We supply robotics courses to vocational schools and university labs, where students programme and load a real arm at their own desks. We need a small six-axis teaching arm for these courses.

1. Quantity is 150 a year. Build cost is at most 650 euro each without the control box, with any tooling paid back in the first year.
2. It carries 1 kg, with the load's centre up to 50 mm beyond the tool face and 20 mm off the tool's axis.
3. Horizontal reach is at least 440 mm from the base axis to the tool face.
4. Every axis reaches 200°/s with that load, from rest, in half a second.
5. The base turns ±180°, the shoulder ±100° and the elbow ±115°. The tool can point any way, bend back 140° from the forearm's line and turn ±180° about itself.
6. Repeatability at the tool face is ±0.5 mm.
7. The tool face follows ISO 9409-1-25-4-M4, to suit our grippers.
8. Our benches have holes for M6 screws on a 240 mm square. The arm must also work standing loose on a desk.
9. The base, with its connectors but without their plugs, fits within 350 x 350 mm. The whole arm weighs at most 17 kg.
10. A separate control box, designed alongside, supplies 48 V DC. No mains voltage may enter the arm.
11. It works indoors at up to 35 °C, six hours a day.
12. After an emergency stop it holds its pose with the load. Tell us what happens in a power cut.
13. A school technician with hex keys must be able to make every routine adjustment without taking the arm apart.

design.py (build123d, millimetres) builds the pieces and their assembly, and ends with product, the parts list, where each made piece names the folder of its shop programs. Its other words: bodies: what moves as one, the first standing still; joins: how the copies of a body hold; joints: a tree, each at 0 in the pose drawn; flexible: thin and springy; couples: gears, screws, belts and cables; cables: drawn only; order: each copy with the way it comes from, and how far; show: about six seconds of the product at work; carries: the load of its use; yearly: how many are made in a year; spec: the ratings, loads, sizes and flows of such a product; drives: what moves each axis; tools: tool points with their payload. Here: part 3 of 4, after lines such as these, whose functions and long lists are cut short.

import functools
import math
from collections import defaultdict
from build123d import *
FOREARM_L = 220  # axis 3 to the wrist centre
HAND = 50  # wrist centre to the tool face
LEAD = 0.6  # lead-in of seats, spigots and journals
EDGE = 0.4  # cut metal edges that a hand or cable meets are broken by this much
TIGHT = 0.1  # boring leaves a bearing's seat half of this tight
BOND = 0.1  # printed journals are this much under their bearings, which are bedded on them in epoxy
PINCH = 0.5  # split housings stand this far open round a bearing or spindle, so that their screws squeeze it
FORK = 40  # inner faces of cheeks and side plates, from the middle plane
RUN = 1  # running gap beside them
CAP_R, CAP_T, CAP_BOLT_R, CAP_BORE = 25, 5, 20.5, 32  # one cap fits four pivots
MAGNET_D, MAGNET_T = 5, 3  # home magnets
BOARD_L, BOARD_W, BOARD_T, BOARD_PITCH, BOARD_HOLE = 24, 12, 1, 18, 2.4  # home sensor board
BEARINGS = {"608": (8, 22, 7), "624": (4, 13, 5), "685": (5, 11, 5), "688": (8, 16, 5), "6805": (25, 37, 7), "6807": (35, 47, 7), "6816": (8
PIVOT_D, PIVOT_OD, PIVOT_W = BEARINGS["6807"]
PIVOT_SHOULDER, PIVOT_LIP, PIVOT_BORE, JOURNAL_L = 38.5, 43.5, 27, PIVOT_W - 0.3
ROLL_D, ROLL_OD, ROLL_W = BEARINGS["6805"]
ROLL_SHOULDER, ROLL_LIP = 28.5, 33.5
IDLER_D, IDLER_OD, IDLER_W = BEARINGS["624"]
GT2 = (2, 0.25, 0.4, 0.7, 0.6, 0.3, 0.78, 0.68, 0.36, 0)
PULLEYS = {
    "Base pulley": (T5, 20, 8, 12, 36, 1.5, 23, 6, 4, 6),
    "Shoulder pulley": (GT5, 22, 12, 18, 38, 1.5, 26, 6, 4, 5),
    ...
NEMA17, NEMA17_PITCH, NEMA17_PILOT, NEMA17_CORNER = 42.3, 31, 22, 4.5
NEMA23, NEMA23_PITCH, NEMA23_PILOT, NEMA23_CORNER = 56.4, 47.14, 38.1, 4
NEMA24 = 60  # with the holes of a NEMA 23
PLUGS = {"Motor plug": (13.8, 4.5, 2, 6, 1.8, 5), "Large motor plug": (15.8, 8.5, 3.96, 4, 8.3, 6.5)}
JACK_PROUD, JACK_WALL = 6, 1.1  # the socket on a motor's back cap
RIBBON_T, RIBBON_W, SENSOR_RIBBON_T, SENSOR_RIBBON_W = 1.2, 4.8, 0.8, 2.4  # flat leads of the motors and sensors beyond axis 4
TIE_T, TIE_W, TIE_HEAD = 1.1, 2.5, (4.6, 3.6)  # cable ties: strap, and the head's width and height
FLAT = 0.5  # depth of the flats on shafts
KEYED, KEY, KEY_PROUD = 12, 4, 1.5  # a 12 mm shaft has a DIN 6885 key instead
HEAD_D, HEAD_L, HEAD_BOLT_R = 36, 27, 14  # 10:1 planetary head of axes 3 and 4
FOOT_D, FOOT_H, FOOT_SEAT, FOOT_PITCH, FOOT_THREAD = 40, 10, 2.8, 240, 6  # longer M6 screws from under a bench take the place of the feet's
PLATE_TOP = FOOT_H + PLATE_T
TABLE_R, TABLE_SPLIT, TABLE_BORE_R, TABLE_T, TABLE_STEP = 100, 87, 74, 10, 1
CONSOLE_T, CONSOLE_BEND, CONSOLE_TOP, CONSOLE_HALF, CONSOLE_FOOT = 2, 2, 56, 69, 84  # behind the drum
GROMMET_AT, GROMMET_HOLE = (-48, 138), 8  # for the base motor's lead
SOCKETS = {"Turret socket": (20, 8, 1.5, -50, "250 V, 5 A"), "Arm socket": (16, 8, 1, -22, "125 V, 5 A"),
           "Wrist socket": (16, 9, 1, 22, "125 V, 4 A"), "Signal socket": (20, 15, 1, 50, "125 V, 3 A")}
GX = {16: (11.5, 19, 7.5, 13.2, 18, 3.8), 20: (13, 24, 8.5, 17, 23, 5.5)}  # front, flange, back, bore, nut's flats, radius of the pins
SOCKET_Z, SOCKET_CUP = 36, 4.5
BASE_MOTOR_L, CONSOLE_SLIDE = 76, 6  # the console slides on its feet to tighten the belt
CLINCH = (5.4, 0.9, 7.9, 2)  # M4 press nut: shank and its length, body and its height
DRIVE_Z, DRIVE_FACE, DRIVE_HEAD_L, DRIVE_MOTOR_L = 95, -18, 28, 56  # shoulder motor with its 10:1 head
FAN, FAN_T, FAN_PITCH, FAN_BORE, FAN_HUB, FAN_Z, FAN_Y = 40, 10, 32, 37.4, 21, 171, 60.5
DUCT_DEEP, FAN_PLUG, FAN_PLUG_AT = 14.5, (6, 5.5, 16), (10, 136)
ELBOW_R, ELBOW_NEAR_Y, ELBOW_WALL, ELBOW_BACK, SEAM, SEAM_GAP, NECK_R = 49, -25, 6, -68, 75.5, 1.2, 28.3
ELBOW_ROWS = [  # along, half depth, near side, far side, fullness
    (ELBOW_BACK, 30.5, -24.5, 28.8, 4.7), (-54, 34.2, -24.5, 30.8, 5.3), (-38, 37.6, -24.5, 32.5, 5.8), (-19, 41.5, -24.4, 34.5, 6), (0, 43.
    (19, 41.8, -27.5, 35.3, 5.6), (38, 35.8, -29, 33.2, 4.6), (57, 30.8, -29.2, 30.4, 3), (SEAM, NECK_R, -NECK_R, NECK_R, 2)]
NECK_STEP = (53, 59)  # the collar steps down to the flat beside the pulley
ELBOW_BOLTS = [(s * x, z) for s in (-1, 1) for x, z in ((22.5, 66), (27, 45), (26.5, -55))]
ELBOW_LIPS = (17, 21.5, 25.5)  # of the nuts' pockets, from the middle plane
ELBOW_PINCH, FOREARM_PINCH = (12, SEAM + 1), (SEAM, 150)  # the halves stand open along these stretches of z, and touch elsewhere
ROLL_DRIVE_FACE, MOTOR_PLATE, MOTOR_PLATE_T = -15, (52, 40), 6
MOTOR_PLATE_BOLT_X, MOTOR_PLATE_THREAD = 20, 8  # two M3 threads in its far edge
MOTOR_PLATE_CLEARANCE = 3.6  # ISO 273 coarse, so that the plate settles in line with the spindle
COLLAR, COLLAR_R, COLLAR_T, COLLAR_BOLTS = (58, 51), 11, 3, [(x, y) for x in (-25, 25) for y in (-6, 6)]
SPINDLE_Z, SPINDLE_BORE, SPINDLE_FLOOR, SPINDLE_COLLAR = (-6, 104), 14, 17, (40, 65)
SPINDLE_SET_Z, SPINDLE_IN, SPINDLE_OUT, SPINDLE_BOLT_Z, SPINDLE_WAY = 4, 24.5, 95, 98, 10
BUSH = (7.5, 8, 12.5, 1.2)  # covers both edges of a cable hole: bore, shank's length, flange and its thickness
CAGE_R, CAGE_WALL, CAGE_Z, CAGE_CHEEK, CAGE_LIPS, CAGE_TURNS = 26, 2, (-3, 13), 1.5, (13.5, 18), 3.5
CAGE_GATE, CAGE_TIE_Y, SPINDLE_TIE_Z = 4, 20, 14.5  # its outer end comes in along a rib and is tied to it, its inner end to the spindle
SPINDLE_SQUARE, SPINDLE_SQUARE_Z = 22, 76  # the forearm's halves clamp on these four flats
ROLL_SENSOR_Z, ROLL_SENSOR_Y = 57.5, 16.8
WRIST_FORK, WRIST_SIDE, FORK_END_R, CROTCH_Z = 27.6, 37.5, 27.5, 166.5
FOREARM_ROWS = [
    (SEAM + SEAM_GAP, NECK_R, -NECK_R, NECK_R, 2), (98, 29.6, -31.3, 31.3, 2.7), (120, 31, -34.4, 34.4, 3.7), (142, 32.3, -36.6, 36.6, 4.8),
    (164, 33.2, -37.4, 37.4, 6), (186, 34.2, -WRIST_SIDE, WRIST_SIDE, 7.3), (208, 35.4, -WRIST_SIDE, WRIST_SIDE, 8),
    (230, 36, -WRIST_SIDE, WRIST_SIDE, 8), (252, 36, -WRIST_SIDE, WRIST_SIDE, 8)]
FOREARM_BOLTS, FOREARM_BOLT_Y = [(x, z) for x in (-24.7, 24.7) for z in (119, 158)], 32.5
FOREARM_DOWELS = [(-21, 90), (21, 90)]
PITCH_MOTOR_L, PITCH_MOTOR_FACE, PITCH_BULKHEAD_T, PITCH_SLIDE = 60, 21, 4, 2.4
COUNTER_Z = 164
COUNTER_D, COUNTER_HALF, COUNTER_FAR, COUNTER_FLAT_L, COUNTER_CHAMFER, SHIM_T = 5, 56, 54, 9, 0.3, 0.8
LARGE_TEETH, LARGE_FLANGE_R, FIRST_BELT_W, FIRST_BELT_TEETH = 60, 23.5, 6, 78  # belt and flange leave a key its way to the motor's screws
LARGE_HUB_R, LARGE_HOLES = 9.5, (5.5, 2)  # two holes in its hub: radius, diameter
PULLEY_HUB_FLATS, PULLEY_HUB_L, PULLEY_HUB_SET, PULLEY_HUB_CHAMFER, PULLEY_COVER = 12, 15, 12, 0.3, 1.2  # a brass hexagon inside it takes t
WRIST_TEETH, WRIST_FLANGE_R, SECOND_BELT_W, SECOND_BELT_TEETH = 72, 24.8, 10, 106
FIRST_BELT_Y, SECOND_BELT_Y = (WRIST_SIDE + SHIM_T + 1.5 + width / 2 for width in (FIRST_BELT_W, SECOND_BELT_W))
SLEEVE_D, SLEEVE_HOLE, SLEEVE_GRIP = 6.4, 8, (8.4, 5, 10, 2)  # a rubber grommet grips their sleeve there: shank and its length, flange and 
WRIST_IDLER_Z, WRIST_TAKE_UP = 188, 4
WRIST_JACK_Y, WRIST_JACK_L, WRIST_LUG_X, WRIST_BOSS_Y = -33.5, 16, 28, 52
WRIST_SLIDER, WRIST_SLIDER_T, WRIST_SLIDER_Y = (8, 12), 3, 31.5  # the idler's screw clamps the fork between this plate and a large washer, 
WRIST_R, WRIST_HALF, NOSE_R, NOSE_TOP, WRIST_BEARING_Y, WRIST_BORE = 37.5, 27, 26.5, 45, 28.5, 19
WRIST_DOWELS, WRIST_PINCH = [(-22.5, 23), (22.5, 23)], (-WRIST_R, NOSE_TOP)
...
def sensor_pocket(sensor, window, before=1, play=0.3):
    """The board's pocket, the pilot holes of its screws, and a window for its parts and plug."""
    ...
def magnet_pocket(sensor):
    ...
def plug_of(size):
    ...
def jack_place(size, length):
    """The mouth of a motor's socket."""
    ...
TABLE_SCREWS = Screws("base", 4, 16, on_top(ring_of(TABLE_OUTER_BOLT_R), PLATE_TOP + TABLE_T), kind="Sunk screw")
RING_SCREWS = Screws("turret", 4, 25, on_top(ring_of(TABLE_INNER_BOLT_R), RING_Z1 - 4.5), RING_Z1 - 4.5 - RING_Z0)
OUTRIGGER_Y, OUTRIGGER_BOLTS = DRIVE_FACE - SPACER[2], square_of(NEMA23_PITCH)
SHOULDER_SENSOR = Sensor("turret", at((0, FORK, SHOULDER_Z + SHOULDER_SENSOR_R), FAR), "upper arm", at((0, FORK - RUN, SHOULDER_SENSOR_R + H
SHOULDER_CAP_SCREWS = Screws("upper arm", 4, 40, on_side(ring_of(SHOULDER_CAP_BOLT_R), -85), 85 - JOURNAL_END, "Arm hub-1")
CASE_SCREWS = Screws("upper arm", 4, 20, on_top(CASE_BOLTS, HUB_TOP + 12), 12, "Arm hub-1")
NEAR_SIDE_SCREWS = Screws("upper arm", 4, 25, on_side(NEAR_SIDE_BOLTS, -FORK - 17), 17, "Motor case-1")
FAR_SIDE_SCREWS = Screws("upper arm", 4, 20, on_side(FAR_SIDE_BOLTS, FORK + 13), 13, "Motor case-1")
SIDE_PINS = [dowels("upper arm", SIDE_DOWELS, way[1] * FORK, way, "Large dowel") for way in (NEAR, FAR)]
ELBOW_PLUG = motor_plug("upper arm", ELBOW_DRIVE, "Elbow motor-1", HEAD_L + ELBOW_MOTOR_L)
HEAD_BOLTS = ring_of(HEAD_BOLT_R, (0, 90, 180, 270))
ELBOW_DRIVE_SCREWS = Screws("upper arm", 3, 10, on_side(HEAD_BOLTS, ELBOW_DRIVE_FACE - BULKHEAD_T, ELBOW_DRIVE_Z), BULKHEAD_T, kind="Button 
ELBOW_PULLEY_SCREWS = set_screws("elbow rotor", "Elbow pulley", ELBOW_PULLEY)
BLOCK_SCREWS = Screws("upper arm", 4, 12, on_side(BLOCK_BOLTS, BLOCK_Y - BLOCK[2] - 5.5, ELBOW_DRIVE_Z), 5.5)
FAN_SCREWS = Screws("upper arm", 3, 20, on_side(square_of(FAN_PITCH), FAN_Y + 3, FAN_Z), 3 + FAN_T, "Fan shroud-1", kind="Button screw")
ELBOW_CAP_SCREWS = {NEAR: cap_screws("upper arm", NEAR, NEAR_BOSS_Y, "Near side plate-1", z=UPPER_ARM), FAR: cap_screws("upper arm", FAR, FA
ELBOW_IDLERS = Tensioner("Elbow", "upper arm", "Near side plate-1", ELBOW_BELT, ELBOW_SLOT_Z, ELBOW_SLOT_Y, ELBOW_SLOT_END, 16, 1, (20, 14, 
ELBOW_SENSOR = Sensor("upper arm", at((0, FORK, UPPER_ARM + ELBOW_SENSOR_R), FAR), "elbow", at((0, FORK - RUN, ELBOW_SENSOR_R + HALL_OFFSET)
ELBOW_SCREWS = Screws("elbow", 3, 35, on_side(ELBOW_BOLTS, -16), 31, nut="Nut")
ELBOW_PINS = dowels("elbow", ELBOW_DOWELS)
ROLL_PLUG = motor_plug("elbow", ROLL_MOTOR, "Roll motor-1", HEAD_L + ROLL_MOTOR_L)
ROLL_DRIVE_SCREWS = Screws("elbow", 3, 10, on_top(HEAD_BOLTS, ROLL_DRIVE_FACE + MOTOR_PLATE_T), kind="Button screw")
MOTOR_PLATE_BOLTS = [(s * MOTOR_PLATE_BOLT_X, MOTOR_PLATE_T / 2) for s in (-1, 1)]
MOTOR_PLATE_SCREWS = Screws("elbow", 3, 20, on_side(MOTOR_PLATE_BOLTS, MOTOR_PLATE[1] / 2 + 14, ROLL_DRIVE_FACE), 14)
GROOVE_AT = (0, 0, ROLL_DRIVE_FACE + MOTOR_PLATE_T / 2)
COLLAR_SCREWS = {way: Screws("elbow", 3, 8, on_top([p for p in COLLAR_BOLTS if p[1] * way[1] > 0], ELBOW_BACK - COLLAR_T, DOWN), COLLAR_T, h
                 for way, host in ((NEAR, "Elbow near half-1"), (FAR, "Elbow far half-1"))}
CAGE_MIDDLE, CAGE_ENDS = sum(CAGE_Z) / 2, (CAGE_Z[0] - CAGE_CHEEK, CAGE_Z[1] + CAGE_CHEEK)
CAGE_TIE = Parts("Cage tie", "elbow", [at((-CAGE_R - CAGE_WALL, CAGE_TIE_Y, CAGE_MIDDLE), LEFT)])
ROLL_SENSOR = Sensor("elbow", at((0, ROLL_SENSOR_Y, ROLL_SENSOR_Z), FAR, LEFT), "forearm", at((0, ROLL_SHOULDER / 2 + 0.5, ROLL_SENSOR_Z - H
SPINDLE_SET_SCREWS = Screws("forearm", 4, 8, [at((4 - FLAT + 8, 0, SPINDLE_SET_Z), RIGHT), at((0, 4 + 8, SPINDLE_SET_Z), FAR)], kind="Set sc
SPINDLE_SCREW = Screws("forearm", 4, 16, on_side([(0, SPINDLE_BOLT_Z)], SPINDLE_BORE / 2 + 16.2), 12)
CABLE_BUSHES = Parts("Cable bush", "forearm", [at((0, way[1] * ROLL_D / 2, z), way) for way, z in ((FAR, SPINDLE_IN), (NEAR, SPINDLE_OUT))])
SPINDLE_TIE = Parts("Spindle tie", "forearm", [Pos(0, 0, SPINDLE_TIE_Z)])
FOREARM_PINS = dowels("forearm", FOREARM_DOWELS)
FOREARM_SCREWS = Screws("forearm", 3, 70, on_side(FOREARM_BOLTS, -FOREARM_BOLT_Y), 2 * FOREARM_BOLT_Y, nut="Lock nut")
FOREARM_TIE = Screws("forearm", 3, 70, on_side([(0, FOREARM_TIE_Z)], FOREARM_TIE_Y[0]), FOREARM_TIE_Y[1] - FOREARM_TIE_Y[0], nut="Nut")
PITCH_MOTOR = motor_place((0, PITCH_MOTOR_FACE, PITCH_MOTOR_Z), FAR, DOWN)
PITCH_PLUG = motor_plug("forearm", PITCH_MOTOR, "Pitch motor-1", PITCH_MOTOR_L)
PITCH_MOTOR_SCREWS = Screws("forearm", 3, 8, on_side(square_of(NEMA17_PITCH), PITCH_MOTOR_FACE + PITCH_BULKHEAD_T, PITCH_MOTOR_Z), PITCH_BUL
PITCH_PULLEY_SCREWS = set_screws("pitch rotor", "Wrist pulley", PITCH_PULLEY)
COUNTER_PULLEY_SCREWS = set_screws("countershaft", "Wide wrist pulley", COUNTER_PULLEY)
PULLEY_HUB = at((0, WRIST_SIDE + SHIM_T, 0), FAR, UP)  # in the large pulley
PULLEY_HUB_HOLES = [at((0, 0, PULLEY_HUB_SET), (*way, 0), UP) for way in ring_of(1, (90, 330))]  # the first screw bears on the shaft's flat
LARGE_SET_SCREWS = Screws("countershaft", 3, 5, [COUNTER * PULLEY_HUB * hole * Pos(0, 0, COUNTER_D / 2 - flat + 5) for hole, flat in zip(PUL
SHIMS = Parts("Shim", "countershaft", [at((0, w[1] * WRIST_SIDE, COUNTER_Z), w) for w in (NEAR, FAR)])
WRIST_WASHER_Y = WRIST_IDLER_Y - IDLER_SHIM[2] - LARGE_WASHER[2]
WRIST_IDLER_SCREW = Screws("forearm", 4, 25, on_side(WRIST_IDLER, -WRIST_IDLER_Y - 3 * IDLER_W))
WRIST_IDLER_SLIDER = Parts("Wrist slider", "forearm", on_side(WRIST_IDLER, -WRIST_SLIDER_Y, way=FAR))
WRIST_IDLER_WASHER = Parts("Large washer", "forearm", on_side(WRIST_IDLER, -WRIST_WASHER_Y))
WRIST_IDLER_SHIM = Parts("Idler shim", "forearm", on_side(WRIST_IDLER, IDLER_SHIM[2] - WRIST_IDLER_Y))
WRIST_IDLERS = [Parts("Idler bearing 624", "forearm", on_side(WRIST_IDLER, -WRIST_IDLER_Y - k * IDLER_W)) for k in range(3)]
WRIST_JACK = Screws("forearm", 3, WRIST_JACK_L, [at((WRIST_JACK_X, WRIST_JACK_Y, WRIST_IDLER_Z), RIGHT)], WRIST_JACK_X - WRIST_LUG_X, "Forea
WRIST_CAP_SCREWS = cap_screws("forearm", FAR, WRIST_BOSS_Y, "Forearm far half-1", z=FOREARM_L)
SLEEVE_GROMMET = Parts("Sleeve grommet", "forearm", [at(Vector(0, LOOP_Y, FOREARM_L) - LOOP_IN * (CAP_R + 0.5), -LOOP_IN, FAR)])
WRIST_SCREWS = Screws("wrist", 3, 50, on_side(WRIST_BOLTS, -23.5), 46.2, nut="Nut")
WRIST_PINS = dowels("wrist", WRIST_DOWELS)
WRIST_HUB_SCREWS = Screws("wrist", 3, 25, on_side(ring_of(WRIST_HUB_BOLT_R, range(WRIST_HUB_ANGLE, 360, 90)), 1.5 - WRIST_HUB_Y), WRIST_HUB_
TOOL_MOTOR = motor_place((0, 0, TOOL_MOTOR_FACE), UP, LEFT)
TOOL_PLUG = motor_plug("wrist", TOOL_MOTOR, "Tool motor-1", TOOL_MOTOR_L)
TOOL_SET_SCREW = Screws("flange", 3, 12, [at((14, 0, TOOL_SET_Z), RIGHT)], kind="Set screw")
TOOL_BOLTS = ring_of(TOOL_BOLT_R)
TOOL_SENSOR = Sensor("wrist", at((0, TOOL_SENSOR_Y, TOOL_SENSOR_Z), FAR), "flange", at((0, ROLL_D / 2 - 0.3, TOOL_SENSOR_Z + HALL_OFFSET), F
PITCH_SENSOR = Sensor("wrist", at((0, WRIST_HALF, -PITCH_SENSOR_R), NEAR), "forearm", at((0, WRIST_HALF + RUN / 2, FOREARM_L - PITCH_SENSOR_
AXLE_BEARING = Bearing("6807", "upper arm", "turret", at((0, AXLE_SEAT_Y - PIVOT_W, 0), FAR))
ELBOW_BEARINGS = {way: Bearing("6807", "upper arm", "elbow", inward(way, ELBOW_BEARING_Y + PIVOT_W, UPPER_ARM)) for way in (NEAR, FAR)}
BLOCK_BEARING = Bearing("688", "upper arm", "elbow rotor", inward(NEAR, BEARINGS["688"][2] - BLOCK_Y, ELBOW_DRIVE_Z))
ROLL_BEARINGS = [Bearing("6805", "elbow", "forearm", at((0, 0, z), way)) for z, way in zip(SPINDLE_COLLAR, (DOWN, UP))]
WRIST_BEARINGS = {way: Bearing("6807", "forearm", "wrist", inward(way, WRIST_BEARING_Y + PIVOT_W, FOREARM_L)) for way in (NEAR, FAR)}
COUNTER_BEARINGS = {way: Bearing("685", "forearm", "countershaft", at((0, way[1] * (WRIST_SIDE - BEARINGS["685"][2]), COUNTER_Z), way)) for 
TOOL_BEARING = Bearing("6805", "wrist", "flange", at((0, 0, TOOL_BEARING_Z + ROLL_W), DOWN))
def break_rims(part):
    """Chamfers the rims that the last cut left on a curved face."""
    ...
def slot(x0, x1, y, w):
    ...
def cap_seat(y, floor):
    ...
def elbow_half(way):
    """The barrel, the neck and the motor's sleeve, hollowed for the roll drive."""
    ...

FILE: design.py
def make_elbow_near_half():
    with BuildPart() as half:
        elbow_half(NEAR)
        screw_holes(ELBOW_SCREWS, 20)
        break_rims(half)
        zero_mark(half, (0, -20, NECK_STEP[1] + 3), NEAR)
    return half.part


def make_elbow_far_half():
    with BuildPart() as half:
        elbow_half(FAR)
        block((-CAGE_R - CAGE_WALL, -CAGE_R), (0, FORK - RUN - ELBOW_WALL), CAGE_ENDS)  # the rib that leads the flat leads through the cage's gate
        block((-CAGE_R, CAGE_GATE - CAGE_R), (0, CAGE_R), CAGE_Z, CUT)
        block((-3, 3), (MOTOR_PLATE[1] / 2, 26), (ELBOW_BACK, CAGE_ENDS[0] - 1), CUT)  # way of the roll motor's lead
        block((-3, 3), (MOTOR_PLATE[1] / 2, FORK), (ELBOW_BACK, -ELBOW_R - 1), CUT)  # it comes out through this notch, and loops to its plug
        screw_holes(MOTOR_PLATE_SCREWS, 6, about=GROOVE_AT, clearance=MOTOR_PLATE_CLEARANCE)
        block((-2.5, 2.5), (21.5, CAGE_R + CAGE_WALL), (20, ROLL_SENSOR_Z), CUT)  # way of the sensor's lead
        sensor_pocket(ROLL_SENSOR, 20, before=8)
        nut_pockets(ELBOW_SCREWS, 20)
        for (x, z), lip in zip(ELBOW_BOLTS, 2 * ELBOW_LIPS):  # the pockets open sideways where their walls would run thin
            extrude(side(lip) * slot(*sorted((x, 2 * x)), z, 7.2), 20, dir=FAR, mode=CUT)
        magnet_pocket(ELBOW_SENSOR)
    return half.part


def make_motor_plate():
    """Bolts the roll drive to the elbow"""
    with BuildPart() as plate:
        with BuildSketch():
            RectangleRounded(*MOTOR_PLATE, 2)
            Circle(NEMA17_PILOT / 2 + 0.1, mode=CUT)
            with Locations(*HEAD_BOLTS):
                Circle(CLEARANCE[3] / 2, mode=CUT)
        extrude(amount=MOTOR_PLATE_T)
        blind_threads(on_side(MOTOR_PLATE_BOLTS, MOTOR_PLATE[1] / 2), 3, MOTOR_PLATE_THREAD)  # M3
    return plate.part


def make_motor_collar():
    with BuildPart() as collar:
        with BuildSketch():
            with Locations((0, COLLAR[1] / 2 + ELBOW_ROWS[0][2])):
                RectangleRounded(*COLLAR, COLLAR_R)
            add(motor_outline(NEMA17, NEMA17_CORNER, 0.3), mode=CUT)
            with Locations(*COLLAR_BOLTS):
                Circle(CLEARANCE[3] / 2, mode=CUT)
        extrude(amount=COLLAR_T)
    return collar.part


# ---------------------------------------------------------------- forearm
SPINDLE_D, SPINDLE_SOCKET = ROLL_D - 0.01, 8


def make_spindle():
    """The hollow shaft of axis 4"""
    (z0, z1), (c0, c1), r = SPINDLE_Z, SPINDLE_COLLAR, ROLL_D / 2
    with BuildPart() as spindle:
        turn([(SPINDLE_SOCKET / 2 + LEAD, z0), *spigot(SPINDLE_D, c0, z0)[::-1], (ROLL_SHOULDER / 2, c0), (ROLL_SHOULDER / 2, c1), *spigot(SPINDLE_D, c1, z1),
              *mouth(SPINDLE_BORE, z1, SPINDLE_FLOOR), (SPINDLE_SOCKET / 2, SPINDLE_FLOOR - 0.3 * (SPINDLE_BORE - SPINDLE_SOCKET)), (SPINDLE_SOCKET / 2, z0 + LEAD)])
        with BuildSketch(Plane.XY.offset(z1)):
            Circle(r + 1)
            Rectangle(SPINDLE_SQUARE, SPINDLE_SQUARE, rotation=45, mode=CUT)
        extrude(amount=SPINDLE_SQUARE_Z - z1, mode=CUT)
        rods([at((0, 0, SPINDLE_SET_Z), way) for way in (RIGHT, FAR)] + [pivot(FAR, z=SPINDLE_BOLT_Z)], 4, 0, r)  # M4
        rods([pivot(FAR, z=SPINDLE_IN), pivot(NEAR, z=SPINDLE_OUT)], SPINDLE_WAY, 0, r)
        drilled(ROLL_SENSOR.magnet_place, MAGNET_D + 0.1, MAGNET_T)
    return spindle.part


def fork_outline():
    with BuildSketch() as outline:
        with BuildLine():
            x, z = polar(FORK_END_R, 9)
            Polyline((x, FOREARM_L + z), (32.4, 194), (36, 150), (36, SEAM), (-36, SEAM), (-36, 150), (-32.4, 194), (-x, FOREARM_L + z))
            ThreePointArc((-x, FOREARM_L + z), (0, FOREARM_L + FORK_END_R), (x, FOREARM_L + z))
        make_face()
    return outline.sketch


def forearm_half(way):
    """The body with one arm of the fork, and the seats of spindle, countershaft and wrist."""
    wrist, lip, (_, seat, deep) = pivot(way, z=FOREARM_L), WRIST_BEARING_Y + PIVOT_W, BEARINGS["685"]
    add(rounded_body(FOREARM_ROWS))
    extrude(side(2 * WRIST_SIDE) * fork_outline(), 4 * WRIST_SIDE, mode=KEEP)
    keep_half(way, FOREARM_DOWELS, FOREARM_PINCH)
    rods([pivot(way, x, z) for x, z in FOREARM_BOLTS], 7 if way == NEAR else 7.5, 5, FOREARM_BOLT_Y, Mode.ADD)
    if way == FAR:
        turn([(0, lip), (CAP_R + 0.5, lip), (CAP_R + 0.5, WRIST_BOSS_Y), (0, WRIST_BOSS_Y)], wrist)
    else:
        block((20, WRIST_LUG_X), (-WRIST_FORK, -WRIST_SIDE - 0.3), (WRIST_IDLER_Z - 4.5, WRIST_IDLER_Z + 4.5))
    with BuildSketch(side(0)) as crotch:  # the nose swings past it
        half = [(20, CROTCH_Z), (40, CROTCH_Z - 9), (40, FOREARM_L + 40)]
        Polygon(*half, *[(-x, z) for x, z in half[::-1]], align=None)
    extrude(crotch.sketch, WRIST_FORK, both=True, mode=CUT)
    bore([*mouth(PIVOT_OD - TIGHT, WRIST_FORK, lip), (PIVOT_LIP / 2, lip), (PIVOT_LIP / 2, WRIST_SIDE + 1)], wrist)
    bore([(4.4, -1), (4.4, WRIST_SIDE - deep), ((seat - TIGHT) / 2, WRIST_SIDE - deep), ((seat - TIGHT) / 2, WRIST_SIDE + 1)], pivot(way, z=COUNTER_Z))
    block((-4.4, 4.4), (-WRIST_FORK, WRIST_FORK), (COUNTER_Z, CROTCH_Z), CUT)  # the countershaft lies in an open groove
    with BuildSketch(Plane.XY.offset(SEAM)) as socket:  # only the spindle's flats bear
        Rectangle(SPINDLE_SQUARE, SPINDLE_SQUARE, rotation=45)
        Circle(ROLL_D / 2 + PINCH, mode=KEEP)
    extrude(socket.sketch, SPINDLE_Z[1] - SEAM, mode=CUT)
    for s in (-1, 1):
        motor_pocket(Pos(0, 0, s * (PITCH_SLIDE / 2 - 0.3)) * PITCH_MOTOR, PITCH_MOTOR_L + 5, 0.5)
    rods([pivot(way, x, z) for x, z in FOREARM_BOLTS], CLEARANCE[3], -1, FOREARM_BOLT_Y)
    for x, z in FOREARM_BOLTS:  # the seats of heads and nuts run out sideways
        extrude(side(way[1] * FOREARM_BOLT_Y) * slot(*sorted((x, 2 * x)), z, 7.4 if way == NEAR else 9.2), 6, dir=way, mode=CUT)


def make_forearm_near_half():
    z, x0, x1 = WRIST_IDLER_Z, WRIST_IDLER_X - WRIST_TAKE_UP, WRIST_IDLER_X + WRIST_TAKE_UP
    along, across = (opening(size) / 2 for size in WRIST_SLIDER)
    with BuildPart() as half:
        forearm_half(NEAR)
        for s in (-1, 1):  # flats on the sharp corners of the motor's window
            block((s * 16.5, s * 26), (-28.6, -WRIST_SIDE), (PITCH_MOTOR_Z - 24.5, PITCH_MOTOR_Z - 16), CUT)
        rods([pivot(NEAR, z=SPINDLE_OUT)], SPINDLE_WAY + 1, 0, WRIST_SIDE)
        rods([pivot(NEAR, z=SPINDLE_OUT)], BUSH[2] + 1, 0, ROLL_D / 2 + 2 * BUSH[3])  # room for the cable bush
        block((-9, 9), (-24, -WRIST_SIDE), (SPINDLE_OUT - 3, PITCH_MOTOR_Z), CUT)  # room for the motor's plug
        extrude(side(-WRIST_FORK) * slot(x0, x1, z, CLEARANCE[4]), 12, mode=CUT)
        extrude(side(-WRIST_WASHER_Y) * slot(x0, x1, z, opening(LARGE_WASHER[1])), 2, mode=CUT)  # flat seat of the washer under the idler
        block((x0 - along, x1 + along), (-WRIST_FORK, -WRIST_SLIDER_Y), (z - across, z + across), CUT)  # the slider's track
        block((x1, x1 + along), (-WRIST_SLIDER_Y, WRIST_JACK_Y), (z - CLEARANCE[3] / 2, z + CLEARANCE[3] / 2), CUT)  # the jack screw's way opens into it
        block((WRIST_LUG_X, WRIST_LUG_X + 6), (WRIST_JACK_Y + 2.25, -WRIST_SIDE - 1), (z - 2.25, z + 2.25), CUT)  # a notch leads to its insert
        rods(WRIST_JACK.mouths, 4, 0, -INSERT_L[3] - 0.5)
        rods(WRIST_JACK.mouths, CLEARANCE[3], 0, -14)
        screw_holes(FOREARM_TIE)
        extrude(FOREARM_TIE.places[0] * Rot(0, 0, -90) * slot(0, 6, 0, 6.3), 6, dir=NEAR, mode=CUT)  # its head's seat runs out into the motor's window
        zero_mark(half, (0, -20, SEAM + 6), NEAR)
    return half.part


def make_forearm_far_half():
    wrist, floor = pivot(FAR, z=FOREARM_L), PITCH_MOTOR_FACE + PITCH_BULKHEAD_T
    with BuildPart() as half:
        forearm_half(FAR)
        bore(cap_seat(WRIST_BOSS_Y, WRIST_SIDE), wrist)
        block((CAP_BORE / 2 + 2, 30), (WRIST_SIDE + 3.5, WRIST_BOSS_Y - 4), (-7.5, 7.5), CUT, Pos(0, 0, FOREARM_L))  # window under the cap; a wall behind it keeps the leads in
        rods(SLEEVE_GROMMET.places, SLEEVE_HOLE, 1, -15)  # way of the wrist's leads, and room for them to turn along the wall
        block((-7, 5.5), (-6, 2), (-15, -SLEEVE_GRIP[1]), CUT, SLEEVE_GROMMET.places[0])
        with BuildSketch(side(floor)):  # recess round the motor's pulley
            with Locations((0, PITCH_MOTOR_Z)):
                RectangleRounded(39, 40, 4)
        extrude(amount=-WRIST_SIDE, mode=CUT)
        with BuildSketch(side(floor)):  # the motor slides to tighten its belt
            with Locations((0, PITCH_MOTOR_Z)):
                SlotCenterToCenter(PITCH_SLIDE, NEMA17_PILOT + 0.4, rotation=90)
                with Locations(*square_of(NEMA17_PITCH)):
                    SlotCenterToCenter(PITCH_SLIDE, CLEARANCE[3], rotation=90)
        extrude(amount=PITCH_BULKHEAD_T, mode=CUT)
        screw_holes(SPINDLE_SCREW, 15)
        nut_pockets(FOREARM_TIE, 6)
        insert_holes(WRIST_CAP_SCREWS)
        magnet_pocket(PITCH_SENSOR)
    return half.part


def make_wrist_slider():
    """Takes the screw of the wrist belt's idler"""
    with BuildPart() as slider:
        with BuildSketch():
            RectangleRounded(*WRIST_SLIDER, 1)
            Circle(IDLER_D / 2, mode=CUT)  # M4
        extrude(amount=WRIST_SLIDER_T)
    return slider.part


def make_countershaft():
    with BuildPart() as shaft:
        r = COUNTER_D / 2
        Cylinder(r, 2 * COUNTER_HALF)
        chamfer(shaft.edges().filter_by(GeomType.CIRCLE), COUNTER_CHAMFER)
        for s in (-1, 1):
            block((r - FLAT, r), (-r, r), (s * COUNTER_HALF, s * (COUNTER_HALF - COUNTER_FLAT_L)), CUT)
    return shaft.part


def wrist_wheel(way, teeth, width, rim, face):
    """A flanged pulley of the wrist's belts, on that side of the forearm; the belt goes on over its low inner flange."""
    s, y0 = way[1], WRIST_SIDE + SHIM_T + 1
    y1 = y0 + width + 1
    teeth_across(GT2, teeth, s * y0, s * y1)
    rods([pivot(way)], 2 * round(pitch_radius(GT2, teeth) + 2), y0 - 1, y0, Mode.ADD)
    turn([(0, y1), (rim, y1), (rim, face - LEAD), (rim - LEAD, face), (0, face)], pivot(way))


def make_large_wrist_pulley():
    face, top = FIRST_BELT_Y + 5, PULLEY_HUB.position.Y + PULLEY_HUB_L + PULLEY_COVER
    with BuildPart() as pulley:
        wrist_wheel(FAR, LARGE_TEETH, FIRST_BELT_W, LARGE_FLANGE_R, face)
        turn([(0, face), (LARGE_HUB_R + 1, face), (LARGE_HUB_R, top), (0, top)], pivot(FAR))
        extrude(PULLEY_HUB * hexagon(opening(PULLEY_HUB_FLATS, 0.05), 0), PULLEY_HUB_L, dir=FAR, mode=CUT)
        rods(on_side([(0, 0)], top), opening(COUNTER_D), 0, -PULLEY_COVER)
        rods(on_side(ring_of(LARGE_HOLES[0], (90, 270)), top), LARGE_HOLES[1], 0, -PULLEY_COVER)
        rods([PULLEY_HUB * hole for hole in PULLEY_HUB_HOLES], CLEARANCE[3], 0, LARGE_HUB_R + 2)
    return pulley.part


def make_pulley_hub():
    """Drives the countershaft from the large wrist pulley"""
    r, c, length = COUNTER_D / 2, PULLEY_HUB_CHAMFER, PULLEY_HUB_L
    with BuildPart() as hub:
        extrude(hexagon(PULLEY_HUB_FLATS, 0), length, dir=UP)
        bore([(r + c, 0), (r, c), (r, length - c), (r + c, length)])
        rods(PULLEY_HUB_HOLES, 3, 0, PULLEY_HUB_FLATS / 2)  # M3
    return hub.part


# ---------------------------------------------------------------- wrist
def wrist_half(way):
    """The barrel and the nose. The halves do not touch: they squeeze the tool motor's back cap and the flange's bearing."""
    end = WRIST_HUB_JOINT if way == NEAR else WRIST_BEARING_Y + JOURNAL_L
    (z0, z1), r, y, back = TOOL_SEAT, WRIST_R, WRIST_HALF, TOOL_MOTOR_FACE - TOOL_MOTOR_L
    turn([(0, -y), (r - 2, -y), (r - 0.6, 0.6 - y), (r, 2 - y), (r, y - 2), (r - 0.6, y - 0.6), (r - 2, y), (0, y)], pivot(FAR))
    turn([(0, 0), (NOSE_R, 0), (NOSE_R, NOSE_TOP - 1), (NOSE_R - 1, NOSE_TOP), (0, NOSE_TOP)])
    keep_half(way, WRIST_DOWELS, WRIST_PINCH)
    turn([(0, 20), (PIVOT_SHOULDER / 2, 20), (PIVOT_SHOULDER / 2, WRIST_BEARING_Y), *spigot(PIVOT_D - BOND, WRIST_BEARING_Y, end), (0, end)], pivot(way))
    bore(mouth(WRIST_BORE, end, 0), pivot(way))
    for s in (-1, 1):  # only the two faces that the screws draw together bear on the motor
        motor_pocket(Pos(s * (opening(NEMA17, 0.05) - NEMA17) / 2, 0, 0) * TOOL_MOTOR, TOOL_MOTOR_L + TOOL_MOTOR_ROOM, 0)
    motor_pocket(TOOL_MOTOR, TOOL_MOTOR_L - 9, (opening(NEMA17) - NEMA17) / 2)
    bore([(ROLL_LIP / 2, 0), (ROLL_LIP / 2, z0), (ROLL_OD / 2, z0), (ROLL_OD / 2, z1), (ROLL_LIP / 2, z1),
          (ROLL_LIP / 2, TOOL_UNDER - 1), (TOOL_R + 0.6, TOOL_UNDER - 1), (TOOL_R + 0.6, NOSE_TOP + 1)])
    block((-r, r), (-11, 11), (-r, back - 2), CUT)  # opening at the back
    block((-14, 14), (-11, 11), (-r, back), CUT)
    block((-r, -20), (-8.5, 13), (back - 2, back + 9), CUT)  # room for the motor's plug


def make_wrist_near_half():
    with BuildPart() as half:
        wrist_half(NEAR)
        screw_holes(WRIST_SCREWS, 5)
        insert_holes(WRIST_HUB_SCREWS)
        zero_mark(half, (0, -20, WRIST_R - 5), NEAR)
    return half.part


def make_wrist_far_half():
    (floor, top), rim, root = REEL_Y, CAP_BORE - 2 * REEL_GAP, WRIST_BEARING_Y + 1.5
    with BuildPart() as half:
        wrist_half(FAR)
        # The reel of the leads' clock spring: its floor runs in the cap's bore, and a quarter of its hub is open to let them in
        turn([(WRIST_BORE / 2 + 1, root), (rim / 2, root), (rim / 2, floor), (REEL_R, floor), (REEL_R, top), (REEL_BORE / 2, top),
              (REEL_BORE / 2, root + 1 + (WRIST_BORE - REEL_BORE) / 2)], pivot(FAR))
        block((0, REEL_R + 1), REEL_Y, (-REEL_R - 1, 0), CUT)
        nut_pockets(WRIST_SCREWS, 5)
        sensor_pocket(PITCH_SENSOR, 18)
        sensor_pocket(TOOL_SENSOR, WRIST_WAY_Y - TOOL_SENSOR_Y, before=6, play=0.5)
        block((-6, 6), (9, WRIST_WAY_Y), (-PITCH_SENSOR_R, TOOL_SENSOR_Z), CUT)  # ways from the hollow pivot to both sensors
        block((0, 30), (16, WRIST_WAY_Y), (-3, 3), CUT, Rot(0, 145, 0))  # and round the motor to its plug
        block((-30, -16), (8, WRIST_WAY_Y), (-19.3, -13.8), CUT)
        rods([pivot(FAR, z=TOOL_SET_Z)], 2.5, 0, NOSE_R + 1)  # for the key of the flange's set screw
    return half.part


def make_wrist_hub():
    ring = WRIST_BEARING_Y + PIVOT_W
    with BuildPart() as hub:
        wrist_wheel(NEAR, WRIST_TEETH, SECOND_BELT_W, WRIST_FLANGE_R, WRIST_HUB_Y)
        turn([(0, SECOND_BELT_Y), (PIVOT_SHOULDER / 2, SECOND_BELT_Y), (PIVOT_SHOULDER / 2, ring), *spigot(PIVOT_D - 0.1, ring, WRIST_HUB_JOINT), (0, WRIST_HUB_JOINT)], pivot(NEAR))
        bore([(WRIST_BORE / 2 + 1, WRIST_HUB_Y), (WRIST_BORE / 2, WRIST_HUB_Y - 1), (WRIST_BORE / 2, ring - 3)], pivot(NEAR))
        screw_holes(WRIST_HUB_SCREWS, 3)
        rods(on_side(ring_of(WRIST_HUB_BOLT_R + 1.5, range(WRIST_HUB_ANGLE + 45, 360, 90)), -WRIST_HUB_Y), 3, 0, -9)
    return hub.part


def make_tool_flange():
    top, step = TOOL_BEARING_Z + ROLL_W, HAND - TOOL_STEP
    with BuildPart() as flange:
        turn([(0, TOOL_END), *spigot(TOOL_JOURNAL, top, TOOL_END)[::-1], (ROLL_SHOULDER / 2, top), (ROLL_SHOULDER / 2, TOOL_UNDER), (TOOL_R, TOOL_UNDER),
              (TOOL_R, step), *spigot(TOOL_PILOT, step, HAND), (0, HAND)])
        chamfer(flange.edges().filter_by(GeomType.CIRCLE).group_by(SortBy.RADIUS)[-1], EDGE)
        bore(mouth(TOOL_RECESS, HAND, step))
        bore(mouth(5, TOOL_END, step))
        blind_threads(on_top(TOOL_BOLTS, HAND), 4, TOOL_THREAD)  # M4
        drilled(Pos(TOOL_BOLT_R, 0, HAND), TOOL_DOWEL, TOOL_DOWEL_L)
        rods([at((0, 0, TOOL_SET_Z), RIGHT)], 3, 0, TOOL_R)  # M3
        drilled(TOOL_SENSOR.magnet_place * Pos(0, 0, 1), MAGNET_D + 0.1, MAGNET_T + 1)
    return flange.part


def make_home_sensor_board():
    """A Hall switch with its pull-up, capacitor and socket"""
    with BuildPart() as board:
        with BuildSketch():
            Rectangle(BOARD_L, BOARD_W)
            with GridLocations(BOARD_PITCH, 0, 2, 1):
                Circle(BOARD_HOLE / 2, mode=CUT)
        extrude(amount=BOARD_T)
    return board.part


# ---------------------------------------------------------------- bought parts
@functools.cache
def make_screw(kind, d, length):
    r, point = d / 2, 0.12 * d
    shank = [(0, -length), (r - point, -length), (r, point - length)]
    with BuildPart() as screw:
        if kind == "Set screw":
            top, key = 0, d / 2
            turn([*shank, (r, 0), (0, 0)])
        elif kind == "Sunk screw":
            top, key = 0, 0.625 * d
            turn([*shank, (r, -0.62 * d), (1.12 * d, 0), (0, 0)])
        else:
            head, top, key = HEADS[kind][d]
            crown = [(head / 2, 0.9 * top), (0.45 * head, top)] if kind == "Cap screw" else [(head / 2, 0.15 * top), (0.4 * head, 0.6 * top), (0.22 * head, top)]
            turn([*shank, (r, 0), (head / 2, 0), *crown, (0, top)])
        extrude(hexagon(key, top), 0.55 * top or 0.6 * d, dir=DOWN, mode=CUT)
    return screw.part


@functools.cache
def make_board_screw():
    with BuildPart() as screw:
        turn([(0, -6.5), (0.2, -6.5), (1.1, -4.75), (1.1, 0), (2.1, 0), (2.1, 1.05), (1.4, 1.83), (0, 1.83)])
        for angle in (0, 90):
            block((-1.1, 1.1), (-0.25, 0.25), (0.9, 2), CUT, Rot(0, 0, angle))
    return screw.part


@functools.cache
def make_nut(kind, d):
    flats, height = NUT_FLATS[d], NUT_HEIGHT[kind][d]
    body = NUT_HEIGHT["Nut"][d] if kind == "Lock nut" else height
    with BuildPart() as nut:
        extrude(hexagon(flats, 0), body, dir=UP)
        turn([(0, 0), (flats / 2, 0), (0.6 * flats, 0.1 * flats), (0.6 * flats, body - 0.1 * flats), (flats / 2, body), (0, body)], mode=KEEP)
        if kind == "Lock nut":
            turn([(0, body), (0.47 * flats, body), (0.4 * flats, height), (0, height)])
        rods([Location()], d, 0, height)
    return nut.part


@functools.cache
def make_ring(inside, outside, z0, z1):
    """A washer, shim, bush, insert, dowel, magnet or inner ring."""
    with BuildPart() as ring:
        turn([(inside / 2, z0), (outside / 2, z0), (outside / 2, z1), (inside / 2, z1)])
    return ring.part


def make_press_nut():
    shank, sunk, body, tall = CLINCH
    with BuildPart() as nut:
        turn([(2, -sunk), (shank / 2, -sunk), (shank / 2, 0), (body / 2, 0), (body / 2, tall), (2, tall)])
    return nut.part


def ring_depth(size):
    hole, outside, _ = BEARINGS[size]
    return 0.16 * (outside - hole)


def make_inner_ring(size):
    hole, _, width = BEARINGS[size]
    return make_ring(hole, hole + 2 * ring_depth(size), 0, width)


@functools.cache
def make_outer_ring(size, whole=False):
    """With its shields; whole: the inner ring too, for an idler."""
    hole, outside, width = BEARINGS[size]
    r, lip, inner = outside / 2, outside / 2 - ring_depth(size), hole / 2 + ring_depth(size)
    half = [(hole / 2, 0), (inner, 0), (inner, 0.2)] if whole else [(inner + 0.2, 0.2)]
    half += [(lip, 0.2), (lip, 0), (r - 0.3, 0), (r, 0.3)]
    with BuildPart() as ring:
        turn(half + [(x, width - z) for x, z in half[::-1]])
    return ring.part


@functools.cache
def make_foot():
    with BuildPart() as foot:
        turn([(3.2, 0), (FOOT_D / 2, 0), (FOOT_D / 2 - 1.4, 1 - FOOT_H), (FOOT_D / 2 - 2.5, -FOOT_H), (6.5, -FOOT_H), (6.5, -FOOT_SEAT), (3.2, -FOOT_SEAT)])
    return foot.part


def tie_head(place):
    wide, tall = TIE_HEAD
    block((-wide / 2, wide / 2), (-wide / 2, wide / 2), (0, tall), place=place)

@functools.cache
def make_cable_tie(width, low, high):
    """Drawn round something square, with its head on top."""
    with BuildPart() as tie:
        with BuildSketch(side(0)):
            with Locations((0, (high + low) / 2)):
                RectangleRounded(width + 2 * TIE_T, high - low + 2 * TIE_T, TIE_T)
                Rectangle(width, high - low, mode=CUT)
        extrude(amount=TIE_W / 2, both=True)
        tie_head(Pos(0, 0, high))
    return tie.part


def make_spindle_tie():
    """Round the spindle and the flat leads that lie stacked on it."""
    stack = 2 * RIBBON_T + SENSOR_RIBBON_T
    with BuildPart() as tie:
        with BuildSketch():
            with Locations((0, stack / 2)):
                Circle((ROLL_D + stack) / 2 + TIE_T)
                Circle((ROLL_D + stack) / 2, mode=CUT)
        extrude(amount=TIE_W / 2, both=True)
        tie_head(at((0, -ROLL_D / 2 - 0.1, (TIE_HEAD[0] - TIE_W) / 2 - 0.2), NEAR))
    return tie.part


@functools.cache
def make_cable_bush():
    hole, length, flange, thick = BUSH
    with BuildPart() as bush:
        turn([(hole / 2, -length), (SPINDLE_WAY / 2 - 0.3, -length), (SPINDLE_WAY / 2, 0.3 - length), (SPINDLE_WAY / 2, 0), (flange / 2, 0), (flange / 2, thick), (hole / 2, thick)])
        rims = bush.edges().filter_by(GeomType.CIRCLE).group_by(Axis.Z)
        fillet([*rims[-1], rims[0].sort_by(SortBy.RADIUS)[0]], 0.9)
    return bush.part


def table_ring(inside, outside, z):
    turn([(inside, z), (outside, z), (outside, z + TABLE_T - 0.8), (outside - 0.8, z + TABLE_T), (inside + 0.8, z + TABLE_T), (inside, z + TABLE_T - 0.8)])


def make_turntable_outer_ring():
    with BuildPart() as ring:
        table_ring(TABLE_SPLIT + 0.2, TABLE_R, PLATE_TOP)
        with Locations(*TABLE_SCREWS.places):
            CounterSinkHole(CLEARANCE[4] / 2, 4.48, counter_sink_angle=90)
    return ring.part


def make_turntable_inner_ring():
    with BuildPart() as ring:
        table_ring(TABLE_BORE_R, TABLE_SPLIT - 0.2, PLATE_TOP + TABLE_STEP)
        rods(RING_SCREWS.mouths, 4, 0, -TABLE_T)  # M4
    return ring.part


def make_pulley(name):
    form, teeth, hole, face, flange_d, flange, hub_d, hub, screw, _ = PULLEYS[name]
    with BuildPart() as pulley:
        rods([Location()], hub_d, 0, hub, Mode.ADD)
        rods([Pos(0, 0, hub), Pos(0, 0, hub + flange + face)], flange_d, 0, flange, Mode.ADD)
        extrude(Pos(0, 0, hub + flange) * toothed(form, teeth), face, dir=UP)
        bore(mouth(hole, hub + 2 * flange + face, hub) + mouth(hole, 0, hub)[1::-1])
        rods([at((0, 0, hub / 2), way) for way in (RIGHT, FAR)], screw, 0, hub_d / 2)
        if hole == KEYED:
            block((0, hole / 2 + KEY_PROUD + 0.3), (-KEY / 2, KEY / 2), (0, hub + 2 * flange + face), CUT)
    return pulley.part


def make_belt(belt):
    pitch, land, back, depth, root, tip, *_, dome = belt.form

    def run(start, end, h):
        a, b, c = (Vector(belt.point(s, h)) for s in (start, (start + end) / 2, end))
        return Edge.make_three_point_arc(a, b, c) if ((a + c) / 2 - b).length > 0.005 else Edge.make_line(a, c)

    marks = [s for _, start, wrap in belt.arcs for s in (start, start + wrap)] + [belt.length]
    inside = []
    for s in (belt.first + k * pitch for k in range(belt.teeth)):
        tooth = [belt.point(s + along, -land - deep) for along, deep in ((-root, 0), (-tip, depth - dome), (0, depth), (tip, depth - dome), (root, 0))]
        inside += [Edge.make_line(*tooth[:2]), domed(*tooth[1:4], dome), Edge.make_line(*tooth[3:]), run(s + root, s + pitch - root, -land)]
    with BuildPart() as part:
        extrude(Face(Wire([run(a, b, back) for a, b in zip(marks, marks[1:])]), [Wire(inside)]).moved(Pos(0, 0, -belt.width / 2)), belt.width, dir=UP)
    return part.part


def motor_body(size, corner, top, length):
    """End caps and the stack between them, from the height top down."""
    for start, tall, cut in ((0, 8, corner), (8, length - 17, corner + 1.5), (length - 9, 9, corner)):
        extrude(Pos(0, 0, top - start) * motor_outline(size, cut), tall, dir=DOWN)


def motor_nose(pilot, height, shaft):
    turn([(0, 0), *spigot(pilot, 0, height), (0, height)])
    rods([Location()], shaft + 0.2, -8, height)


def motor_jack(size, length):
    """The keyed socket on a motor's back cap, which grips its plug."""
    x, y = (v / 2 for v in PLUGS[plug_of(size)][:2])
    block((-x - JACK_WALL, x + JACK_WALL), (-y - JACK_WALL, y + JACK_WALL), (-JACK_PROUD, 0), place=jack_place(size, length))
    block((-x, x), (0.02 - y, y - 0.02), (1 - JACK_PROUD, 0), CUT, jack_place(size, length))


def case_screws(length):
    """The sunk cross heads of a 42 mm motor's own screws."""
    seats = on_top(square_of(NEMA17_PITCH), -length)
    rods(seats, 6.2, 0, 2.5)
    rods(seats, 5.2, 0.5, 2.5, Mode.ADD)
    for place in seats:
        for angle in (0, 90):
            block((-1.6, 1.6), (-0.35, 0.35), (0, 1.8), CUT, place * Rot(0, 0, angle))
    rods([Pos(0, 0, -length)], 9, 0, 1)


def open_corners(top, length):
    """A 57 or 60 mm motor has a flange with four holes, and room for screws behind it."""
    for angle in (45, 135, 225, 315):
        extrude(Pos(0, 0, top - 5) * Rot(0, 0, angle) * slot(NEMA23_PITCH / math.sqrt(2), NEMA23, 0, 9.6), length - 5, dir=DOWN, mode=CUT)
    rods(on_top(square_of(NEMA23_PITCH), top), 5.1, 0, -5)


def make_base_motor():
    with BuildPart() as motor:
        motor_body(NEMA23, NEMA23_CORNER, 0, BASE_MOTOR_L)
        open_corners(0, BASE_MOTOR_L)
        motor_nose(NEMA23_PILOT, 1.6, 8)
        motor_jack(NEMA23, BASE_MOTOR_L)
    return motor.part


def make_shoulder_motor():
    with BuildPart() as motor:
        extrude(motor_outline(NEMA24, NEMA23_CORNER), DRIVE_HEAD_L, dir=DOWN)
        motor_body(NEMA24, NEMA23_CORNER, -DRIVE_HEAD_L, DRIVE_MOTOR_L)
        open_corners(-DRIVE_HEAD_L, DRIVE_MOTOR_L)
        rods(on_top(square_of(NEMA23_PITCH), -DRIVE_HEAD_L), 5, 0, 12)  # M5
        rods(on_top(OUTRIGGER_BOLTS, 0), 5, 0, -14)  # M5
        motor_nose(40, 2, 12)
        motor_jack(NEMA24, DRIVE_HEAD_L + DRIVE_MOTOR_L)
    return motor.part


def make_geared_motor(length):
    with BuildPart() as motor:
        turn([(0, 0), *spigot(HEAD_D, -HEAD_L, 0)[::-1], (0, -HEAD_L)])
        motor_body(NEMA17, NEMA17_CORNER, -HEAD_L, length)
        case_screws(HEAD_L + length)
        rods(on_top(HEAD_BOLTS, 0), 3, 0, -6)  # M3
        motor_nose(NEMA17_PILOT, 2, 8)
        motor_jack(NEMA17, HEAD_L + length)
    return motor.part


def make_small_motor(length):
    with BuildPart() as motor:
        motor_body(NEMA17, NEMA17_CORNER, 0, length)
        case_screws(length)
        rods(on_top(square_of(NEMA17_PITCH), 0), 3, 0, -4.5)  # M3
        motor_nose(NEMA17_PILOT, 2, 5)
        motor_jack(NEMA17, length)
    return motor.part


@functools.cache
def make_motor_plug(name):
    width, thick, pitch, poles, proud, _ = PLUGS[name]
    with BuildPart() as plug:
        block((-width / 2, width / 2), (-thick / 2, thick / 2), (1 - JACK_PROUD, proud))
        rods(on_top([(pitch * (k - (poles - 1) / 2), 0) for k in range(poles)], proud), 0.7 * pitch, 0, -3)
    return plug.part


def make_fan_plug():
    """JST SM plug and receptacle, mated"""
    with BuildPart() as plug:
        Box(*FAN_PLUG)
    return plug.part


def make_grommet():
    r, t = GROMMET_HOLE / 2, CONSOLE_T
    with BuildPart() as grommet:
        turn([(2.5, -t - 1.8), (r + 1.3, -t - 1.8), (r + 2, -t), (r, -t), (r, 0), (r + 2, 0), (r + 1.3, 1.8), (2.5, 1.8)])
    return grommet.part


def make_sleeve_grommet():
    shank, length, flange, thick = SLEEVE_GRIP
    with BuildPart() as grommet:
        turn([(SLEEVE_D / 2, -length), *spigot(shank, 0, -length)[::-1], (flange / 2, 0), (shank / 2, thick), (SLEEVE_D / 2, thick)])
    return grommet.part


def make_motor_shaft(d, length, flat):
    """flat: where its flat or key begins and ends."""
    with BuildPart() as shaft:
        turn([(0, -7.8), (d / 2, -7.8), (d / 2, length - 0.4), (d / 2 - 0.4, length), (0, length)])
        if d == KEYED:
            block((0, d / 2 + KEY_PROUD), (-KEY / 2, KEY / 2), flat)
        else:
            block((d / 2 - FLAT, d), (-d, d), flat, CUT)
    return shaft.part


def make_fan_frame():
    with BuildPart() as frame:
        with BuildSketch():
            RectangleRounded(FAN, FAN, 3.4)
            Circle(FAN_BORE / 2, mode=CUT)
            with Locations(*square_of(FAN_PITCH)):
                Circle(1.75, mode=CUT)
        extrude(amount=FAN_T)
        rods([Location()], FAN_HUB, 0, 2, Mode.ADD)
        for angle in (30, 150, 270):
            block((0, FAN_BORE / 2 + 0.5), (-1.9, 1.9), (0, 2), place=Rot(0, 0, angle))
    return frame.part


def make_fan_rotor():
    with BuildPart() as rotor:
        rods([Location()], FAN_HUB, 2.2, FAN_T - 0.5, Mode.ADD)
        for k in range(7):
            block((FAN_HUB / 2 - 1.5, FAN_BORE / 2 - 1.2), (-4.3, 4.3), (-0.4, 0.4), place=Rot(0, 0, 360 * k / 7) * Pos(0, 0, 6) * Rot(38, 0, 0))
    return rotor.part


def socket_pins(name):
    size, pins, *_ = SOCKETS[name]
    middle = ring_of(2.2, (90, 210, 330)) if pins > 9 else [(0, 0)]
    round_it = pins - len(middle)
    return on_top(middle + ring_of(GX[size][5], [270 + 360 * k / round_it for k in range(round_it)]), 0)


def make_socket_shell(name):
    size = SOCKETS[name][0]
    front, flange, back, hole, _, _ = GX[size]
    with BuildPart() as shell:
        turn([(hole / 2, -back), (size / 2, -back), (size / 2, -2.5), (flange / 2, -2.5), (flange / 2, 0), *spigot(size, 0, front), (hole / 2, front)])
        block((-1.1, 1.1), (0, hole / 2 + 0.6), (0, front), CUT)  # for the plug's key
    return shell.part


def make_socket_insert(name):
    size, _, pin, *_ = SOCKETS[name]
    _, _, back, hole, _, _ = GX[size]
    with BuildPart() as insert:
        rods([Location()], hole, -back, 1, Mode.ADD)
        rods(socket_pins(name), pin, -back, 1)
    return insert.part


def make_socket_pins(name):
    size, _, pin, *_ = SOCKETS[name]
    front, _, back, *_ = GX[size]
    with BuildPart() as pins:
        rods(socket_pins(name), pin, -back - SOCKET_CUP, front - 2, Mode.ADD)
        rods(socket_pins(name), 0.7 * pin, -back - SOCKET_CUP, -back - 0.5)  # solder cups
    return pins.part


def make_socket_nut(name):
    size = SOCKETS[name][0]
    with BuildPart() as nut:
        extrude(hexagon(GX[size][4], CONSOLE_T), 2, dir=UP)
        rods([Location()], size, 0, 5)
    return nut.part


# ---------------------------------------------------------------- order of assembly
def heading(place, way=UP):
    return [round(v, 6) for v in (place * Pos(way)).position - place.position]


def spot(link, point):
    return [round(v, 3) for v in (FRAME[link] * Pos(point)).position]


def put(link, way, travel, *names):
    return [{"put": list(names), "from": heading(FRAME[link], way), "travel": travel}]


def fit(*patterns, travel=60):
    """Small parts go in along their own axes, those of one direction in one step."""
    steps = []
    for parts in patterns:
        ways = defaultdict(list)
        for name, place in zip(parts.names, parts.places):
            ways[tuple(round(v, 5) + 0 for v in heading(FRAME[parts.link] * place))].append(name)
        steps += [{"put": names, "from": list(way), "travel": travel} for way, names in ways.items()]
    return steps


def inserts(*screws):
    return fit(*[s.inserts for s in screws])


def seat(*bearings):
    return [{"put": b.names, "from": heading(FRAME[b.link] * b.places[0]), "travel": 80} for b in bearings]


def wired(sensor):
    return put(sensor.board.link, heading(sensor.place, DOWN), 40, *sensor.board.names) + fit(sensor.screws)


def aside(name, first, *steps):
    """A group that is built aside on its first piece."""
    return [{"group": name, "steps": [{"put": first}, *[s for part in steps for s in part]]}]


def group(name, link, way, travel, first, *steps):
    """A group that is built aside and then put in."""
    return aside(name, first, *steps) + put(link, way, travel, f"@{name}")


def steered(link, names, *moves):
    """Pieces that go in by several straight moves, listed from their place outward."""
    return [{"put": names, "path": [heading(FRAME[link], move) for move in moves]}]


def looped(belt):
    return [{"put": [belt], "in_place": "wound"}]


def tied(ties):
    return [{"put": [name], "in_place": "tied"} for name in ties.names]


def idlers(t):
    rollers = [group(name.lower(), t.link, FAR, 30, [name], *[put(t.link, FAR, 30, layer.names[k]) for layer in t.bearings]) for k, name in enumerate(t.rollers.names)]
    return [*fit(t.jack.inserts), *put(t.link, FAR, 30, *t.carrier.names, *t.slider.names), *fit(t.washers, t.locks, t.shims), *rollers[0], *rollers[1], *fit(t.axles, t.jack)]


TOOL_STEPS = group("tool drive", "wrist", NEAR, 60, ["Tool motor-1", "Tool motor shaft-1"], fit(TOOL_PLUG, travel=15),
                   group("flange", "wrist", UP, 40, ["Tool flange-1"], fit(TOOL_SENSOR.magnet), seat(TOOL_BEARING)), fit(TOOL_SET_SCREW))
WRIST_STEPS = group("wrist", "wrist", NEAR, 80, ["Wrist far half-1"], fit(WRIST_PINS), wired(PITCH_SENSOR), wired(TOOL_SENSOR), TOOL_STEPS,
                    group("wrist near half", "wrist", NEAR, 60, ["Wrist near half-1"], inserts(WRIST_HUB_SCREWS)), fit(WRIST_SCREWS.nuts), fit(WRIST_SCREWS, travel=70))
FOREARM_STEPS = group(
    "forearm", "forearm", NEAR, 120, ["Forearm far half-1"], inserts(WRIST_CAP_SCREWS), fit(PITCH_SENSOR.magnet, FOREARM_PINS, SLEEVE_GROMMET), seat(WRIST_BEARINGS[FAR], COUNTER_BEARINGS[FAR]),
    group("spindle", "forearm", NEAR, 60, ["Spindle-1"], fit(ROLL_SENSOR.magnet), seat(*ROLL_BEARINGS), fit(CABLE_BUSHES)), fit(SPINDLE_SCREW), WRIST_STEPS,
    group("forearm near half", "forearm", NEAR, 80, ["Forearm near half-1"], inserts(WRIST_JACK), seat(WRIST_BEARINGS[NEAR], COUNTER_BEARINGS[NEAR]),
          fit(WRIST_IDLER_SLIDER, WRIST_IDLER_WASHER, WRIST_IDLER_SHIM, *WRIST_IDLERS, WRIST_IDLER_SCREW, WRIST_JACK)),
    fit(FOREARM_SCREWS, FOREARM_TIE, travel=90), fit(FOREARM_SCREWS.nuts, FOREARM_TIE.nuts),
    group("pitch drive", "forearm", NEAR, 110, ["Pitch motor-1", "Pitch motor shaft-1"], put("forearm", FAR, 30, "Wrist pulley-1"), fit(PITCH_PULLEY_SCREWS),
          fit(PITCH_PLUG, travel=15)), fit(PITCH_MOTOR_SCREWS), put("forearm", FAR, 20, SHIMS.names[1]),
    # The large pulley, with its belt on, comes close to the motor's pulley, hooks the belt over it and is drawn back to its shaft's place.
    aside("large pulley", ["Large wrist pulley-1"], put("forearm", NEAR, 30, "Pulley hub-1"), looped("First wrist belt-1")), steered("forearm", ["@large pulley"], (0, 0, -3.5), (0, 40, 0)),
    put("forearm", NEAR, 120, "Countershaft-1"), fit(LARGE_SET_SCREWS), put("forearm", NEAR, 30, SHIMS.names[0]),
    # The second belt slides on together with both its pulleys.
    group("second stage", "forearm", NEAR, 40, ["Wrist hub-1", "Wide wrist pulley-1"], looped("Second wrist belt-1")), fit(WRIST_HUB_SCREWS, COUNTER_PULLEY_SCREWS),
    put("forearm", FAR, 20, "Pivot cap-4"), fit(WRIST_CAP_SCREWS),
    group("roll drive", "elbow", DOWN, 50, ["Roll motor-1", "Roll motor shaft-1"], put("elbow", UP, 100, "Motor collar-1"), put("elbow", UP, 45, "Motor plate-1"), fit(ROLL_DRIVE_SCREWS)),
    fit(SPINDLE_SET_SCREWS), tied(SPINDLE_TIE))
ELBOW_STEPS = group(
    "elbow", "elbow", NEAR, 120, ["Elbow far half-1"], inserts(COLLAR_SCREWS[FAR]), wired(ROLL_SENSOR), fit(ELBOW_SENSOR.magnet, ELBOW_PINS), FOREARM_STEPS, tied(CAGE_TIE),
    group("elbow near half", "elbow", NEAR, 80, ["Elbow near half-1"], inserts(COLLAR_SCREWS[NEAR])), fit(ELBOW_SCREWS.nuts, ELBOW_SCREWS, MOTOR_PLATE_SCREWS),
    fit(*COLLAR_SCREWS.values()), fit(ROLL_PLUG, travel=15))
ARM_STEPS = group(
    "arm", "turret", NEAR, 200, ["Arm hub-1"], inserts(CASE_SCREWS, SHOULDER_CAP_SCREWS), seat(AXLE_BEARING), fit(SHOULDER_SENSOR.magnet),
    group("motor case", "upper arm", UP, 30, ["Motor case-1"], inserts(NEAR_SIDE_SCREWS, FAR_SIDE_SCREWS), fit(*SIDE_PINS)), fit(CASE_SCREWS, travel=110),
    put("upper arm", FAR, 110, "Elbow motor-1", "Elbow motor shaft-1"), fit(ELBOW_DRIVE_SCREWS), fit(ELBOW_PLUG, travel=15),
    group("far side", "upper arm", FAR, 50, ["Far side plate-1"], inserts(ELBOW_CAP_SCREWS[FAR]), seat(ELBOW_BEARINGS[FAR]), wired(ELBOW_SENSOR),
          put("upper arm", NEAR, 40, "Fan frame-1", "Fan rotor-1"), put("upper arm", NEAR, 40, "Fan plug-1"),
          group("fan shroud", "upper arm", NEAR, 40, ["Fan shroud-1"], inserts(FAN_SCREWS)), fit(FAN_SCREWS)), fit(FAR_SIDE_SCREWS), ELBOW_STEPS,
    # The elbow's belt slides on together with its small pulley, as it cannot pass between that pulley's flange and the motor case.
    group("elbow stage", "upper arm", NEAR, 40, ["Elbow pulley-1"], looped("Elbow belt-1")), fit(ELBOW_PULLEY_SCREWS),
    group("near side", "upper arm", NEAR, 60, ["Near side plate-1"], inserts(ELBOW_CAP_SCREWS[NEAR]), seat(ELBOW_BEARINGS[NEAR]),
          put("upper arm", FAR, 30, "Bearing block-1"), fit(BLOCK_SCREWS), seat(BLOCK_BEARING), idlers(ELBOW_IDLERS)), fit(NEAR_SIDE_SCREWS),
    put("upper arm", NEAR, 20, "Pivot cap-2"), put("upper arm", FAR, 20, "Pivot cap-3"), fit(*ELBOW_CAP_SCREWS.values()))
